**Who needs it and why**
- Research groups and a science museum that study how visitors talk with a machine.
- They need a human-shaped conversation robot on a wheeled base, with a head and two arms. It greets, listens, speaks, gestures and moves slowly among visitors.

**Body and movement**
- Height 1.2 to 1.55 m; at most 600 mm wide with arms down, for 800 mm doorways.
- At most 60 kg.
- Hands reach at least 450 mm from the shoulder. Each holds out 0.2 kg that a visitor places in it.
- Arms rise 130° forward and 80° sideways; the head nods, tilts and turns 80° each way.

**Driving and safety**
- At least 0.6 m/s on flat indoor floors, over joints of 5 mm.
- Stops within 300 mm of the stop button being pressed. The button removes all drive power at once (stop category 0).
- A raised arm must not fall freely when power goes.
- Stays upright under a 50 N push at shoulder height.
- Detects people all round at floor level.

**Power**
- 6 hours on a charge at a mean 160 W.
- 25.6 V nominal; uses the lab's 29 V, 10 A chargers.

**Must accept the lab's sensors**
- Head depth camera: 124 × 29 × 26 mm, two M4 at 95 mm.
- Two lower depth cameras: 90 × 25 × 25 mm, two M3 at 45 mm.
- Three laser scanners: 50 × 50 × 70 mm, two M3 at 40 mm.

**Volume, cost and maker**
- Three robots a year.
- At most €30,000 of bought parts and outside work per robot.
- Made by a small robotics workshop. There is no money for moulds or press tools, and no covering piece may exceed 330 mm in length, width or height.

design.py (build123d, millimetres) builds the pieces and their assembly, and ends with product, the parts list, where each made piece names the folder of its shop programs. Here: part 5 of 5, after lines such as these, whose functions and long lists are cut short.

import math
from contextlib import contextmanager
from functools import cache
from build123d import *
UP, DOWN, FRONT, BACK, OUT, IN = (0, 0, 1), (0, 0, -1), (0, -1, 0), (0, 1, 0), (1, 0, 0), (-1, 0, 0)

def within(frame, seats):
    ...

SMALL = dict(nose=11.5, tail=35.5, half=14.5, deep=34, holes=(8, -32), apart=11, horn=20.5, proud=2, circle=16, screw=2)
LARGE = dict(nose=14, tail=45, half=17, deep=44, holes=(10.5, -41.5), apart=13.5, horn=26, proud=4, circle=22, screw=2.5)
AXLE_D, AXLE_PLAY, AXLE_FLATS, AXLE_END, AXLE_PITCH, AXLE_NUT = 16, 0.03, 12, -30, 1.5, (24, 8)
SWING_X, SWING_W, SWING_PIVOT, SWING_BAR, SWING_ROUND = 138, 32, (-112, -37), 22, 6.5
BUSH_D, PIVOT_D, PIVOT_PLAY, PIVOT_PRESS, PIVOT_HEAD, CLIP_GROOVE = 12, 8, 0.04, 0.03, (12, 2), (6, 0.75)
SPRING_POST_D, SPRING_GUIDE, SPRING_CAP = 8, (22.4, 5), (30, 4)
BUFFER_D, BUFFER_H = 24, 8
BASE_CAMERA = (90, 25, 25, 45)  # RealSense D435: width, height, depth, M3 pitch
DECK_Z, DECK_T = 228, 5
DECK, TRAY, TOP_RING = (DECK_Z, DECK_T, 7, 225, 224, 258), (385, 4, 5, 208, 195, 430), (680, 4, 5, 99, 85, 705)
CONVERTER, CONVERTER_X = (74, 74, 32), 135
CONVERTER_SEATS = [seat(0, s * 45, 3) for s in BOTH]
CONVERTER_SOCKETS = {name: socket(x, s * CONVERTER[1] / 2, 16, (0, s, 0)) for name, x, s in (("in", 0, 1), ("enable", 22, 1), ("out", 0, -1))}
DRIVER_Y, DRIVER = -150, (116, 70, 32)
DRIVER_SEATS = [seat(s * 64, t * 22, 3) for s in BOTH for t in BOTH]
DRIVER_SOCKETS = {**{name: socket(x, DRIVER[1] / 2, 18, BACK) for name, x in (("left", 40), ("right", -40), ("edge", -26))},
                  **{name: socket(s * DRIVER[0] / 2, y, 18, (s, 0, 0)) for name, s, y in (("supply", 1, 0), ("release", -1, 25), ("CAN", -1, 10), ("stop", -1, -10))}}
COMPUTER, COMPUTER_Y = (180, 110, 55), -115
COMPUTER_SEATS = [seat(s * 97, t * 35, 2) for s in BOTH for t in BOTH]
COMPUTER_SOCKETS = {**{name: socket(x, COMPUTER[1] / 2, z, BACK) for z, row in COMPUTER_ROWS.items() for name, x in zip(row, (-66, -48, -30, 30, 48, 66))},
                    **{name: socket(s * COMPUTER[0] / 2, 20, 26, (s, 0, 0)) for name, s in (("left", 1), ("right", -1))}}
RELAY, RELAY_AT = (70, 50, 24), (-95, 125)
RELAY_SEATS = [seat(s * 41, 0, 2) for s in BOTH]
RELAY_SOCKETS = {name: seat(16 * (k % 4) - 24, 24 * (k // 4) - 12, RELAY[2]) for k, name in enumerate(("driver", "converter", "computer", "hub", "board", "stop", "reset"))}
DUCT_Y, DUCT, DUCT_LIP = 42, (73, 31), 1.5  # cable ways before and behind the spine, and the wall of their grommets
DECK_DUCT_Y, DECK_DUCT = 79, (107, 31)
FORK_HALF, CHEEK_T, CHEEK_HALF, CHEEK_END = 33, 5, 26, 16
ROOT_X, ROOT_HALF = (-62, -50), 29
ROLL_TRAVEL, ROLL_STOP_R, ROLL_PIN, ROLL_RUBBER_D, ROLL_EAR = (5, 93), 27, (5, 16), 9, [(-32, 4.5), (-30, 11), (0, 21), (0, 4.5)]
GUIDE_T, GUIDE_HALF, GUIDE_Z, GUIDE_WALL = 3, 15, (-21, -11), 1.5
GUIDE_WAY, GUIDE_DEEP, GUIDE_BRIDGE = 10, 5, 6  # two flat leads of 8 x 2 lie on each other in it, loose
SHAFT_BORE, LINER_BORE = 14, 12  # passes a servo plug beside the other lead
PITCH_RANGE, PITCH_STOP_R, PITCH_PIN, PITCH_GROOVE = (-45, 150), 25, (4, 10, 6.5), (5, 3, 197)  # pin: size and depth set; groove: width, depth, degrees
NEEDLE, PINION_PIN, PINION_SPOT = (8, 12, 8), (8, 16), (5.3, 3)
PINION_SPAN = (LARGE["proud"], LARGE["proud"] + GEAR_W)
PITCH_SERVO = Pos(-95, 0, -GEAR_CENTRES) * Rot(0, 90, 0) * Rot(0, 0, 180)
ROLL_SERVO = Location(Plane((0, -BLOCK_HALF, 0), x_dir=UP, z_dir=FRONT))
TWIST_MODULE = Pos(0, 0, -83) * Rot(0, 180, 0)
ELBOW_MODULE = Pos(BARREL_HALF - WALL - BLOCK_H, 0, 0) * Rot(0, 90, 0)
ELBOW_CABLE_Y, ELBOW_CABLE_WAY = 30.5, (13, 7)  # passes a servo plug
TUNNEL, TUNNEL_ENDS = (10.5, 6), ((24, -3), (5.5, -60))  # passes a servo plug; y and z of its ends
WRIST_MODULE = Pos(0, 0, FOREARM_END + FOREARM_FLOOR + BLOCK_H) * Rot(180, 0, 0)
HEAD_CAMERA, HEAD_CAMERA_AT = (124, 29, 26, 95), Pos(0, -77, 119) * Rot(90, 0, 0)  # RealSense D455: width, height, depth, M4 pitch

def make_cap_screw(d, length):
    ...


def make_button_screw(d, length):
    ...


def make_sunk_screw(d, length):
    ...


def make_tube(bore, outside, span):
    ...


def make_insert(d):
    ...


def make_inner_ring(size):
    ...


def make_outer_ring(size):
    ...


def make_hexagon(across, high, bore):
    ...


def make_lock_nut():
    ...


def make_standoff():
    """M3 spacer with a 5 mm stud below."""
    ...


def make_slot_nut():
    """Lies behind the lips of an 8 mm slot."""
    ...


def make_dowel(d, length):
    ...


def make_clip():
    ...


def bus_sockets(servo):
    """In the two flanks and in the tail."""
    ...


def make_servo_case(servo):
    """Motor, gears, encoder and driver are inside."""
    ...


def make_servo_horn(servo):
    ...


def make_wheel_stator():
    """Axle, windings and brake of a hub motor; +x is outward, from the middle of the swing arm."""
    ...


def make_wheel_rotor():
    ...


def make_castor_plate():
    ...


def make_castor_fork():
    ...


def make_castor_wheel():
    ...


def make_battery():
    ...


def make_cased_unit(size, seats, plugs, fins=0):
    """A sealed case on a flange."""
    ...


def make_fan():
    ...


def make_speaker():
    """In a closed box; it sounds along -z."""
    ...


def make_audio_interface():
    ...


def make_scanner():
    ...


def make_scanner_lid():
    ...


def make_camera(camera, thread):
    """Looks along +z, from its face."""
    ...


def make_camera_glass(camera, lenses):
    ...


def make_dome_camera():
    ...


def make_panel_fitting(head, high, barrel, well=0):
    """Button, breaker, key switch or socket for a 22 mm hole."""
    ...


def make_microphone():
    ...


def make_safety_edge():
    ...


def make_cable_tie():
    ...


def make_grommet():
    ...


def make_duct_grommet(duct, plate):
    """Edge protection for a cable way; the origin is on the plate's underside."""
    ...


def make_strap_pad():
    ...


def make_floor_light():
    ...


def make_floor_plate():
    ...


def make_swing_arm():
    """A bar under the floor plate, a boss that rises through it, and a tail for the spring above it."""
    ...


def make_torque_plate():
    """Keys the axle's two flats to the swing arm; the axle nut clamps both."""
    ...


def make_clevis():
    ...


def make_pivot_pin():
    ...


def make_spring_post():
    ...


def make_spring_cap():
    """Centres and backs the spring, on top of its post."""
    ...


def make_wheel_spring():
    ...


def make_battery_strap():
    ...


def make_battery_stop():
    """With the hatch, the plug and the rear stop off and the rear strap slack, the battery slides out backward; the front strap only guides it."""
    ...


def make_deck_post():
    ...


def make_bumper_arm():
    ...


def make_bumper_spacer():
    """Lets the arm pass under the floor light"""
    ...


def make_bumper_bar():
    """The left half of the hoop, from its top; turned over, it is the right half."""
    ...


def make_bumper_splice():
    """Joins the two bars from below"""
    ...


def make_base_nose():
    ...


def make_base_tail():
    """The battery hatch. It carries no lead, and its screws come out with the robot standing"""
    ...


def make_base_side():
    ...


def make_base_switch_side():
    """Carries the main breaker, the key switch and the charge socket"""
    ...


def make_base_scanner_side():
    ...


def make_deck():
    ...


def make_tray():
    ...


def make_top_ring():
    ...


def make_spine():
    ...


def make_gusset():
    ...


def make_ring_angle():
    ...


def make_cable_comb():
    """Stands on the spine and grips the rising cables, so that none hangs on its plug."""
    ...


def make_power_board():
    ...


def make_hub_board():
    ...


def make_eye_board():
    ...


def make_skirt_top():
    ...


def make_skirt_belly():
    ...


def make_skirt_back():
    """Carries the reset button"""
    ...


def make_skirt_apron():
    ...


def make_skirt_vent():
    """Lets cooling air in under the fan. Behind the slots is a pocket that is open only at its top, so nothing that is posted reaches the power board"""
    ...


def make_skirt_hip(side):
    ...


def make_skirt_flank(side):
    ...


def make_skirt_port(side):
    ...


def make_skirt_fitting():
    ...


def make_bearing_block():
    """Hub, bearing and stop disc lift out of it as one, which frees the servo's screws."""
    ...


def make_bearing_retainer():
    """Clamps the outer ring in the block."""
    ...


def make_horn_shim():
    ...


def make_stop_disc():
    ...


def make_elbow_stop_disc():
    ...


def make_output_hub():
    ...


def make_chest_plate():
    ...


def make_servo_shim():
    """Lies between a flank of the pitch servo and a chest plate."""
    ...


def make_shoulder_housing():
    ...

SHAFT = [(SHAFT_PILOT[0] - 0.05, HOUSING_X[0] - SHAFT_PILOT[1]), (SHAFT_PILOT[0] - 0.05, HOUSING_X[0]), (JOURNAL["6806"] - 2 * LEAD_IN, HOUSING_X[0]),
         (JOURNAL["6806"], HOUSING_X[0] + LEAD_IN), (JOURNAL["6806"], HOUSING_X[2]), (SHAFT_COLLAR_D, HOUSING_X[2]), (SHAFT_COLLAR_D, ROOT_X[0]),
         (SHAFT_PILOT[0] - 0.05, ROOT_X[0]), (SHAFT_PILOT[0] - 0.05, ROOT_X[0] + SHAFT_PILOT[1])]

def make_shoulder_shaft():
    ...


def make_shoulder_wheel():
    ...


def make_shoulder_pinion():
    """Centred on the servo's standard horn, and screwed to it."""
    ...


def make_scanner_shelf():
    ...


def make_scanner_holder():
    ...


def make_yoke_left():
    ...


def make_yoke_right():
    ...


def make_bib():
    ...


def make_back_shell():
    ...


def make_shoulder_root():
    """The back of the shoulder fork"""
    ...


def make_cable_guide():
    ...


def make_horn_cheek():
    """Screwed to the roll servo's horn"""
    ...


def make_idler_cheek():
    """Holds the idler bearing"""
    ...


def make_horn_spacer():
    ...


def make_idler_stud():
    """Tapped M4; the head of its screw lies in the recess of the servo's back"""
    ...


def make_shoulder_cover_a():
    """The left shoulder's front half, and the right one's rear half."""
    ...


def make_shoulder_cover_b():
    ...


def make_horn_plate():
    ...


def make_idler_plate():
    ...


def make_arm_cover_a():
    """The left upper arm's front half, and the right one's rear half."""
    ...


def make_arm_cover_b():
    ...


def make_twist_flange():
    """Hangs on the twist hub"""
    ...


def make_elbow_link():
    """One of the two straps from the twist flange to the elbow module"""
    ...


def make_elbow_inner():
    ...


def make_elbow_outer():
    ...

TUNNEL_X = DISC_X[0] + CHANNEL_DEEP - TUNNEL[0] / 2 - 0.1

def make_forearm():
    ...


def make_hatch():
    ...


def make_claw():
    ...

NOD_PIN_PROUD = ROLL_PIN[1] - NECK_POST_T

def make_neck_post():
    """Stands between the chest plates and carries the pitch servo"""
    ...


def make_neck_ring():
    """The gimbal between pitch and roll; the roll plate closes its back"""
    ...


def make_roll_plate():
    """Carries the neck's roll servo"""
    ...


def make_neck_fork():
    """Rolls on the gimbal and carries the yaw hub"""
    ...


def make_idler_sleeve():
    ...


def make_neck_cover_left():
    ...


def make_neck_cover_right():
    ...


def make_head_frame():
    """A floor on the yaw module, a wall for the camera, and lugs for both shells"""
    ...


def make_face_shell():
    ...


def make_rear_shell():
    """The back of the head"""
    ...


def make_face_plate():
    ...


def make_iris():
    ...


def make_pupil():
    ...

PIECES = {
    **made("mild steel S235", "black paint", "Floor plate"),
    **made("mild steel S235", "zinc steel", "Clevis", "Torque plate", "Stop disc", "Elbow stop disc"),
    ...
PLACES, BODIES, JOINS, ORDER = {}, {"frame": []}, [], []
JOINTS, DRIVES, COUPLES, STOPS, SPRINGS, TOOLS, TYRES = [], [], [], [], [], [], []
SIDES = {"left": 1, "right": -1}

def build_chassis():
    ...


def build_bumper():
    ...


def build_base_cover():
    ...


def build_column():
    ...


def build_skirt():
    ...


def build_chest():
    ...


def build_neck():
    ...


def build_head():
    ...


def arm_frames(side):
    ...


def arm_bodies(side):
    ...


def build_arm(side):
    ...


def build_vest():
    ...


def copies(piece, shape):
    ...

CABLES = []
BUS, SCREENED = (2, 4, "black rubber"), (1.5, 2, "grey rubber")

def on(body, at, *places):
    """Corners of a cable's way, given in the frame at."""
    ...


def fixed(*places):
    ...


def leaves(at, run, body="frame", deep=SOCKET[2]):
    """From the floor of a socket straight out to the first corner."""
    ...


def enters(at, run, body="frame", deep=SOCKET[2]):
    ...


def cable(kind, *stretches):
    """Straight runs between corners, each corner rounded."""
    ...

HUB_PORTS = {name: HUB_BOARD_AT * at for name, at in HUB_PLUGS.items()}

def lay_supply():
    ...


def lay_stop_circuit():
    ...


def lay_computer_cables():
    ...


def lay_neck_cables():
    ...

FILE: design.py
def lay_arm_cables(side):
    s, (at_shoulder, at_upper, at_elbow, at_forearm, _), (shoulder, upper, elbow, forearm, _) = SIDES[side], arm_frames(side), arm_bodies(side)
    pitch, roll = (within(at, bus_sockets(LARGE)) for at in (at_shoulder * PITCH_SERVO, at_upper * ROLL_SERVO))
    twist, bend, wrist = (within(at, bus_sockets(SMALL)) for at in (at_upper * TWIST_MODULE, at_elbow * ELBOW_MODULE, at_forearm * WRIST_MODULE))

    def into_arm(joint, mouth, lane):
        """Up the back, through the hollow pitch shaft, down the guide, and in a loop over the nose of the roll servo. One lead lies on the other."""
        plug, way, low = HUB_PORTS[f"{side} {joint}"], ROOT_X[1] + GUIDE_DEEP / 2 + lane, GUIDE_Z[0] - 8 + lane
        return (leaves(plug, 40) + fixed((plug.position.X + s * 4, 34, 1085)) + on("frame", at_shoulder, (mouth, s * 24, lane), (mouth, 0, lane))
                + on(shoulder, at_shoulder, (-70, 0, lane), (way, 0, lane), (way, 0, low), (-31.5 - lane, 0, low))
                + on(upper, at_upper, (-27 - lane, 0, 4), (-14 - lane, 0, 29 + lane), (27 + lane, 0, 23 + lane)))

    cable(BUS, leaves(HUB_PORTS[f"{side} pitch"], 17), fixed((s * 78, 5, 980), (s * 68, 0, 1004)), enters(pitch[2], 12))
    cable(BUS, into_arm("roll", -116, -1.2), enters(roll[1], 10, upper))
    cable(BUS, into_arm("twist", -104, 1.2), on(upper, at_upper, (35, -10, 0), (29, -27.5, -22), (20, -27.5, -40)), enters(twist[1], 13, upper))
    # Half a loose turn round the twist hub, and a rolling loop in the forearm's disc
    cable(BUS, leaves(twist[0], 14, upper), on(upper, at_upper, (-27, 29, -62), (-34, -8, -74), (-34, -8, -101), (-30, 24, -101)),
          on(elbow, at_elbow, (0, 38, 99), (30, 24, 99), (34, -6, 99), (32, -6, 66), (-13.5, 0, 55)), enters(bend[2], 10, elbow))
    rear, tunnel = s * ELBOW_CABLE_Y, [(TUNNEL_X, s * y, z) for y, z in TUNNEL_ENDS]
    cable(BUS, leaves(bend[s < 0], 9, elbow), on(elbow, at_elbow, (-4, rear, 0), (TUNNEL_X, rear, 0), (TUNNEL_X, rear, 13), (TUNNEL_X, s * 15, 33), (TUNNEL_X, s * 5, 21)),
          on(forearm, at_forearm, (TUNNEL_X, s * 15, 18), (TUNNEL_X, s * 26, 4), tunnel[1], (TUNNEL_X, 0, -77), (-20, 22, -140)), enters(wrist[1], 7.5, forearm))


def lay_cables():
    lay_supply()
    lay_stop_circuit()
    lay_computer_cables()
    lay_neck_cables()
    for side in SIDES:
        lay_arm_cables(side)


if __name__ == "__main__":
    build_chassis()
    build_column()
    build_base_cover()
    build_bumper()
    build_skirt()
    build_chest()
    build_neck()
    build_head()
    build_arm("left")
    build_arm("right")
    build_vest()
    lay_cables()

    assembly = Compound(children=[
        *copies("Floor plate", make_floor_plate()),  # Floor plate
        *copies("Deck post", make_deck_post()),  # Deck post
        *copies("Castor plate", make_castor_plate()),  # Castor plate
        *copies("Castor fork", make_castor_fork()),  # Castor fork
        *copies("Castor wheel", make_castor_wheel()),  # Castor wheel
        *copies("Swing arm", make_swing_arm()),  # Swing arm
        *copies("Pivot bush", make_tube(PIVOT_D, BUSH_D + PIVOT_PRESS, (0, SWING_W / 2))),  # Pivot bush
        *copies("Wheel stator", make_wheel_stator()),  # Wheel stator
        *copies("Wheel", make_wheel_rotor()),  # Wheel
        *copies("Torque plate", make_torque_plate()),  # Torque plate
        *copies("Axle nut", make_hexagon(*AXLE_NUT, AXLE_D)),  # Axle nut
        *copies("Clevis", make_clevis()),  # Clevis
        *copies("Buffer", make_tube(SPRING_POST_D + 0.2, BUFFER_D, (0, BUFFER_H))),  # Buffer
        *copies("Pivot pin", make_pivot_pin()),  # Pivot pin
        *copies("Clip", make_clip()),  # Clip
        *copies("Wheel spring", make_wheel_spring()),  # Wheel spring
        *copies("Spring post", make_spring_post()),  # Spring post
        *copies("Spring cap", make_spring_cap()),  # Spring cap
        *copies("Battery", make_battery()),  # Battery
        *copies("Battery stop", make_battery_stop()),  # Battery stop
        *copies("Battery strap", make_battery_strap()),  # Battery strap
        *copies("Strap pad", make_strap_pad()),  # Strap pad
        *copies("Wheel driver", make_cased_unit(DRIVER, DRIVER_SEATS, DRIVER_SOCKETS, 9)),  # Wheel driver
        *copies("Grommet", make_grommet()),  # Grommet
        *copies("Floor light", make_floor_light()),  # Floor light
        *copies("Deck", make_deck()),  # Deck
        *copies("Deck grommet", make_duct_grommet(DECK_DUCT, DECK_T)),  # Deck grommet
        *copies("Spine", make_spine()),  # Spine
        *copies("Slot nut", make_slot_nut()),  # Slot nut
        *copies("Gusset", make_gusset()),  # Gusset
        *copies("Nut M6", make_lock_nut()),  # Nut M6
        *copies("Converter", make_cased_unit(CONVERTER, CONVERTER_SEATS, CONVERTER_SOCKETS, 6)),  # Converter
        *copies("Standoff", make_standoff()),  # Standoff
        *copies("Power board", make_power_board()),  # Power board
        *copies("Tray", make_tray()),  # Tray
        *copies("Ring grommet", make_duct_grommet(DUCT, TRAY[1])),  # Ring grommet
        *copies("Ring angle", make_ring_angle()),  # Ring angle
        *copies("Computer", make_cased_unit(COMPUTER, COMPUTER_SEATS, COMPUTER_SOCKETS, 14)),  # Computer
        *copies("Fan", make_fan()),  # Fan
        *copies("Safety relay", make_cased_unit(RELAY, RELAY_SEATS, RELAY_SOCKETS)),  # Safety relay
        *copies("Cable comb", make_cable_comb()),  # Cable comb
        *copies("Top ring", make_top_ring()),  # Top ring
        *copies("Base nose", make_base_nose()),  # Base nose
        *copies("Insert M4", make_insert(4)),  # Insert M4
        *copies("Base camera", make_camera(BASE_CAMERA, 3)),  # Base camera
        *copies("Base camera glass", make_camera_glass(BASE_CAMERA, [(-33, 8), (-11, 12), (18, 8), (33, 8)])),  # Base camera glass
        *copies("Base scanner side", make_base_scanner_side()),  # Base scanner side
        *copies("Base side", make_base_side()),  # Base side
        *copies("Base switch side", make_base_switch_side()),  # Base switch side
        *copies("Scanner", make_scanner()),  # Scanner
        *copies("Scanner lid", make_scanner_lid()),  # Scanner lid
        *copies("Base tail", make_base_tail()),  # Base tail
        *copies("Key switch", make_panel_fitting(20, 7, 30, 6)),  # Key switch
        *copies("Panel nut", make_tube(22, 29, (0, 4))),  # Panel nut
        *copies("Charge socket", make_panel_fitting(24, 6, 24, 17)),  # Charge socket
        *copies("Main breaker", make_panel_fitting(18, 9, 40)),  # Main breaker
        *copies("Bumper splice", make_bumper_splice()),  # Bumper splice
        *copies("Bumper bar", make_bumper_bar()),  # Bumper bar
        *copies("Bumper arm", make_bumper_arm()),  # Bumper arm
        *copies("Bumper spacer", make_bumper_spacer()),  # Bumper spacer
        *copies("Safety edge", make_safety_edge()),  # Safety edge
        *copies("Cable tie", make_cable_tie()),  # Cable tie
        *copies("Skirt apron", make_skirt_apron()),  # Skirt apron
        *copies("Skirt belly", make_skirt_belly()),  # Skirt belly
        *copies("Skirt port left", make_skirt_port(1)),  # Skirt port left
        *copies("Skirt hip a", make_skirt_hip(1)),  # Skirt hip a
        *copies("Skirt fitting", make_skirt_fitting()),  # Skirt fitting
        *copies("Dome camera", make_dome_camera()),  # Dome camera
        *copies("Skirt port right", make_skirt_port(-1)),  # Skirt port right
        *copies("Skirt hip b", make_skirt_hip(-1)),  # Skirt hip b
        *copies("Skirt top", make_skirt_top()),  # Skirt top
        *copies("Skirt vent", make_skirt_vent()),  # Skirt vent
        *copies("Skirt back", make_skirt_back()),  # Skirt back
        *copies("Skirt flank a", make_skirt_flank(1)),  # Skirt flank a
        *copies("Skirt flank b", make_skirt_flank(-1)),  # Skirt flank b
        *copies("Stop button", make_panel_fitting(40, 26, 40)),  # Stop button
        *copies("Reset button", make_panel_fitting(20, 7, 30)),  # Reset button
        *copies("Release button", make_panel_fitting(20, 7, 30)),  # Release button
        *copies("Chest plate", make_chest_plate()),  # Chest plate
        *copies("Pitch servo", make_servo_case(LARGE)),  # Pitch servo
        *copies("Pitch servo horn", make_servo_horn(LARGE)),  # Pitch servo horn
        *copies("Shoulder pinion", make_shoulder_pinion()),  # Shoulder pinion
        *copies("Needle bearing", make_tube(NEEDLE[0] + 0.04, NEEDLE[1] + 0.02, PINION_SPAN)),  # Needle bearing
        *copies("Servo shim", make_servo_shim()),  # Servo shim
        *copies("Neck post", make_neck_post()),  # Neck post
        *copies("Nod stop pin", make_dowel(*ROLL_PIN)),  # Nod stop pin
        *copies("Nod stop rubber", make_tube(ROLL_PIN[0] + 0.05, ROLL_RUBBER_D, (-NOD_PIN_PROUD, 0))),  # Nod stop rubber
        *copies("Shoulder housing", make_shoulder_housing()),  # Shoulder housing
        *copies("Pinion pin", make_dowel(*PINION_PIN)),  # Pinion pin
        *copies("Pitch stop pin", make_dowel(*PITCH_PIN[:2])),  # Pitch stop pin
        *copies("Inner ring 6806", make_inner_ring("6806")),  # Inner ring 6806
        *copies("Outer ring 6806", make_outer_ring("6806")),  # Outer ring 6806
        *copies("Shoulder shaft", make_shoulder_shaft()),  # Shoulder shaft
        *copies("Cable liner", make_tube(LINER_BORE, SHAFT_BORE - 0.05, (SHAFT[0][1], SHAFT[-1][1]))),  # Cable liner
        *copies("Shoulder wheel", make_shoulder_wheel()),  # Shoulder wheel
        *copies("Speaker", make_speaker()),  # Speaker
        *copies("Audio interface", make_audio_interface()),  # Audio interface
        *copies("Hub board", make_hub_board()),  # Hub board
        *copies("Small servo", make_servo_case(SMALL)),  # Small servo
        *copies("Small servo horn", make_servo_horn(SMALL)),  # Small servo horn
        *copies("Neck ring", make_neck_ring()),  # Neck ring
        *copies("Inner ring 688", make_inner_ring("688")),  # Inner ring 688
        *copies("Outer ring 688", make_outer_ring("688")),  # Outer ring 688
        *copies("Idler sleeve", make_idler_sleeve()),  # Idler sleeve
        *copies("Roll plate", make_roll_plate()),  # Roll plate
        *copies("Bearing block", make_bearing_block()),  # Bearing block
        *copies("Inner ring 2005", make_inner_ring("2005")),  # Inner ring 2005
        *copies("Outer ring 2005", make_outer_ring("2005")),  # Outer ring 2005
        *copies("Bearing retainer", make_bearing_retainer()),  # Bearing retainer
        *copies("Horn shim", make_horn_shim()),  # Horn shim
        *copies("Stop disc", make_stop_disc()),  # Stop disc
        *copies("Elbow stop disc", make_elbow_stop_disc()),  # Elbow stop disc
        *copies("Output hub", make_output_hub()),  # Output hub
        *copies("Head frame", make_head_frame()),  # Head frame
        *copies("Insert M3", make_insert(3)),  # Insert M3
        *copies("Head camera", make_camera(HEAD_CAMERA, 4)),  # Head camera
        *copies("Head camera glass", make_camera_glass(HEAD_CAMERA, [(-47, 9), (-12, 11), (11, 15), (47, 9)])),  # Head camera glass
        *copies("Neck fork", make_neck_fork()),  # Neck fork
        *copies("Neck cover left", make_neck_cover_left()),  # Neck cover left
        *copies("Neck cover right", make_neck_cover_right()),  # Neck cover right
        *copies("Face plate", make_face_plate()),  # Face plate
        *copies("Iris", make_iris()),  # Iris
        *copies("Pupil", make_pupil()),  # Pupil
        *copies("Eye board", make_eye_board()),  # Eye board
        *copies("Face shell", make_face_shell()),  # Face shell
        *copies("Rear shell", make_rear_shell()),  # Rear shell
        *copies("Forearm", make_forearm()),  # Forearm
        *copies("Claw", make_claw()),  # Claw
        *copies("Hatch", make_hatch()),  # Hatch
        *copies("Elbow outer", make_elbow_outer()),  # Elbow outer
        *copies("Idler plate", make_idler_plate()),  # Idler plate
        *copies("Idler stud", make_idler_stud()),  # Idler stud
        *copies("Twist flange", make_twist_flange()),  # Twist flange
        *copies("Elbow link", make_elbow_link()),  # Elbow link
        *copies("Horn plate", make_horn_plate()),  # Horn plate
        *copies("Roll servo", make_servo_case(LARGE)),  # Roll servo
        *copies("Roll servo horn", make_servo_horn(LARGE)),  # Roll servo horn
        *copies("Arm cover a", make_arm_cover_a()),  # Arm cover a
        *copies("Arm cover b", make_arm_cover_b()),  # Arm cover b
        *copies("Elbow inner", make_elbow_inner()),  # Elbow inner
        *copies("Yoke left", make_yoke_left()),  # Yoke left
        *copies("Shoulder root", make_shoulder_root()),  # Shoulder root
        *copies("Cable guide", make_cable_guide()),  # Cable guide
        *copies("Roll stop pin", make_dowel(*ROLL_PIN)),  # Roll stop pin
        *copies("Roll stop rubber", make_tube(ROLL_PIN[0] + 0.05, ROLL_RUBBER_D, (-ROLL_PIN[1], -CHEEK_T))),  # Roll stop rubber
        *copies("Idler cheek", make_idler_cheek()),  # Idler cheek
        *copies("Horn spacer", make_horn_spacer()),  # Horn spacer
        *copies("Horn cheek", make_horn_cheek()),  # Horn cheek
        *copies("Shoulder cover a", make_shoulder_cover_a()),  # Shoulder cover a
        *copies("Shoulder cover b", make_shoulder_cover_b()),  # Shoulder cover b
        *copies("Yoke right", make_yoke_right()),  # Yoke right
        *copies("Scanner shelf", make_scanner_shelf()),  # Scanner shelf
        *copies("Scanner holder", make_scanner_holder()),  # Scanner holder
        *copies("Bib", make_bib()),  # Bib
        *copies("Microphone", make_microphone()),  # Microphone
        *copies("Back shell", make_back_shell()),  # Back shell
        *copies("Button screw M2.5x6", make_button_screw(2.5, 6)),  # Button screw M2.5x6
        *copies("Button screw M2.5x8", make_button_screw(2.5, 8)),  # Button screw M2.5x8
        *copies("Button screw M2.5x12", make_button_screw(2.5, 12)),  # Button screw M2.5x12
        *copies("Button screw M3x6", make_button_screw(3, 6)),  # Button screw M3x6
        *copies("Button screw M3x8", make_button_screw(3, 8)),  # Button screw M3x8
        *copies("Button screw M3x10", make_button_screw(3, 10)),  # Button screw M3x10
        *copies("Button screw M3x12", make_button_screw(3, 12)),  # Button screw M3x12
        *copies("Button screw M4x8", make_button_screw(4, 8)),  # Button screw M4x8
        *copies("Button screw M4x10", make_button_screw(4, 10)),  # Button screw M4x10
        *copies("Button screw M4x12", make_button_screw(4, 12)),  # Button screw M4x12
        *copies("Button screw M4x16", make_button_screw(4, 16)),  # Button screw M4x16
        *copies("Button screw M5x20", make_button_screw(5, 20)),  # Button screw M5x20
        *copies("Button screw M6x14", make_button_screw(6, 14)),  # Button screw M6x14
        *copies("Button screw M6x20", make_button_screw(6, 20)),  # Button screw M6x20
        *copies("Cap screw M2x8", make_cap_screw(2, 8)),  # Cap screw M2x8
        *copies("Cap screw M2x10", make_cap_screw(2, 10)),  # Cap screw M2x10
        *copies("Cap screw M2x12", make_cap_screw(2, 12)),  # Cap screw M2x12
        *copies("Cap screw M2.5x6", make_cap_screw(2.5, 6)),  # Cap screw M2.5x6
        *copies("Cap screw M2.5x8", make_cap_screw(2.5, 8)),  # Cap screw M2.5x8
        *copies("Cap screw M2.5x10", make_cap_screw(2.5, 10)),  # Cap screw M2.5x10
        *copies("Cap screw M2.5x12", make_cap_screw(2.5, 12)),  # Cap screw M2.5x12
        *copies("Cap screw M2.5x16", make_cap_screw(2.5, 16)),  # Cap screw M2.5x16
        *copies("Cap screw M3x6", make_cap_screw(3, 6)),  # Cap screw M3x6
        *copies("Cap screw M3x8", make_cap_screw(3, 8)),  # Cap screw M3x8
        *copies("Cap screw M3x12", make_cap_screw(3, 12)),  # Cap screw M3x12
        *copies("Cap screw M3x14", make_cap_screw(3, 14)),  # Cap screw M3x14
        *copies("Cap screw M3x16", make_cap_screw(3, 16)),  # Cap screw M3x16
        *copies("Cap screw M3x20", make_cap_screw(3, 20)),  # Cap screw M3x20
        *copies("Cap screw M3x35", make_cap_screw(3, 35)),  # Cap screw M3x35
        *copies("Cap screw M4x6", make_cap_screw(4, 6)),  # Cap screw M4x6
        *copies("Cap screw M4x8", make_cap_screw(4, 8)),  # Cap screw M4x8
        *copies("Cap screw M4x16", make_cap_screw(4, 16)),  # Cap screw M4x16
        *copies("Cap screw M4x30", make_cap_screw(4, 30)),  # Cap screw M4x30
        *copies("Cap screw M5x10", make_cap_screw(5, 10)),  # Cap screw M5x10
        *copies("Cap screw M5x12", make_cap_screw(5, 12)),  # Cap screw M5x12
        *copies("Cap screw M6x16", make_cap_screw(6, 16)),  # Cap screw M6x16
        *copies("Cap screw M6x20", make_cap_screw(6, 20)),  # Cap screw M6x20
        *copies("Cap screw M8x20", make_cap_screw(8, 20)),  # Cap screw M8x20
        *copies("Sunk screw M3x8", make_sunk_screw(3, 8)),  # Sunk screw M3x8
    ])

    def both_arms(**moves):
        return {f"{side} {joint.replace('_', ' ')}": value for side in SIDES for joint, value in moves.items()}

    product = {
        "name": "Indy 02e conversation robot",
        "yearly": 3,
        "pieces": PIECES,
        "bodies": BODIES,
        "joins": JOINS,
        "joints": JOINTS,
        "stops": STOPS,
        "couples": COUPLES,
        "springs": SPRINGS,
        "drives": DRIVES,
        "tools": TOOLS,
        "rolls": {"along": FRONT, "wheels": TYRES},
        # Rails, each with a two-core lead from the power board:
        #   Battery   25.6 V, 45 Ah, through the 50 A breaker at the rear, which also isolates all but the release, to the board's trunk.
        #   Charge    29 V, 10 A fuse: dead until the charger's pilot pole pulls in its relay. The pilot also locks out the wheels' relay, until the next stop
        #             and reset; arms, neck and eyes work on while it charges.
        #   Key       25.6 V, 1 A fuse: key switch, then the computer's relay and the safety relay's input.
        #   Wheels    25.6 V, 20 A peak, 20 A fuse, relay on the instant output: the wheel driver.
        #   Servos    25.6 V, 20 A peak, 20 A fuse, relay on the instant output: a converter, whose 12 V, 38 A at stall go up the spine to the hub board.
        #   Computer  25.6 V, 4 A, 7.5 A fuse, relay held by key or delayed output: the second converter, 12 V 7 A to the computer; floor light on a 1 A fuse.
        #   Release   25.6 V, 0.8 A, 2 A in-line fuse at the breaker's live terminal, ahead of breaker, key, safety relay and charge lock: by the third core
        #             of the breaker's lead to the board, and through the release button to the driver's brake release input.
        # Safety relay, 3 A fuse: both contacts of the stop button, the key and the reset button. Stop or key-off cuts wheels and servos at once, and commands
        #   no move. Further instant contacts go to the driver's safe torque off, the converter's enable and the hub board's relays; the delayed one only gives
        #   the computer 3 s after key-off. Nothing restarts until the reset button, which precharges both rails through 22 ohm, is pressed and let go.
        # Wheel driver: each hub motor, 18 A peak in its phases and 10 A at most from the rail, with its encoder and brake in one cable; the safety edge on
        #   its own input; CAN from the computer. The brakes close when either channel opens. While the release button is held they are open, with the motors
        #   still dead, and about 15 N push the robot. The computer stops driving with a tenth of the charge left, which keeps the release alive.
        # Hub board: RS-485 from the computer, and eight fused four-core leads from two 30 A changeover relays, 20 A at stall each. Each servo holds its own
        #   driver and encoder. Whenever the relays drop, for a stop, key-off, breaker or flat pack, they short the servos' supply, so that each motor brakes
        #   through its bridge's diodes: a moving joint stops, and a raised arm sinks under its own weight only, at about 25 degrees a second in pitch and 60 in roll.
        #   Each arm: pitch 4.4 A; roll 4.4 A; twist, elbow and wrist in a chain, 6.9 A.
        #   Neck: pitch 2.3 A; roll, yaw and the two eye boards in a chain, 4.7 A.
        # Computer: three scanners (Ethernet with 12 V, 0.4 A each), three depth cameras and two dome cameras (USB, 5 V), the fan (12 V, 0.2 A),
        #   and the audio interface (USB), which has a screened lead to each of twelve microphones and a pair to the loudspeaker.
        "cables": CABLES,
        "order": ORDER,
        "show": [
            {"light": True, "seconds": 0.3},
            {"move": {"roll": 170, "neck yaw": -30, "neck pitch": 12}, "seconds": 1.2},
            {"move": {"roll": 300, "right shoulder pitch": 75, "right shoulder roll": 30, "right elbow": 65, "right wrist": 60, "neck roll": 12}, "seconds": 1.3},
            {"move": {"right twist": -40, "neck yaw": 0}, "seconds": 0.5},
            {"move": {"right twist": 15, "neck roll": -12}, "seconds": 0.5},
            {"move": {**both_arms(shoulder_pitch=35, shoulder_roll=40, twist=-45, elbow=40, wrist=70), "neck yaw": 40, "neck roll": 0, "neck pitch": 0}, "seconds": 1.3},
            {"move": {**both_arms(shoulder_pitch=0, shoulder_roll=0, twist=0, elbow=0, wrist=0), "neck yaw": 0, "neck pitch": -18}, "seconds": 1.2},
            {"move": {"neck pitch": 0}, "seconds": 0.4}],
        "spec": {"size": [None, None, 1385], "grams": 51000, "volts": 25.6, "watts": 160, "run_hours": 6},
    }
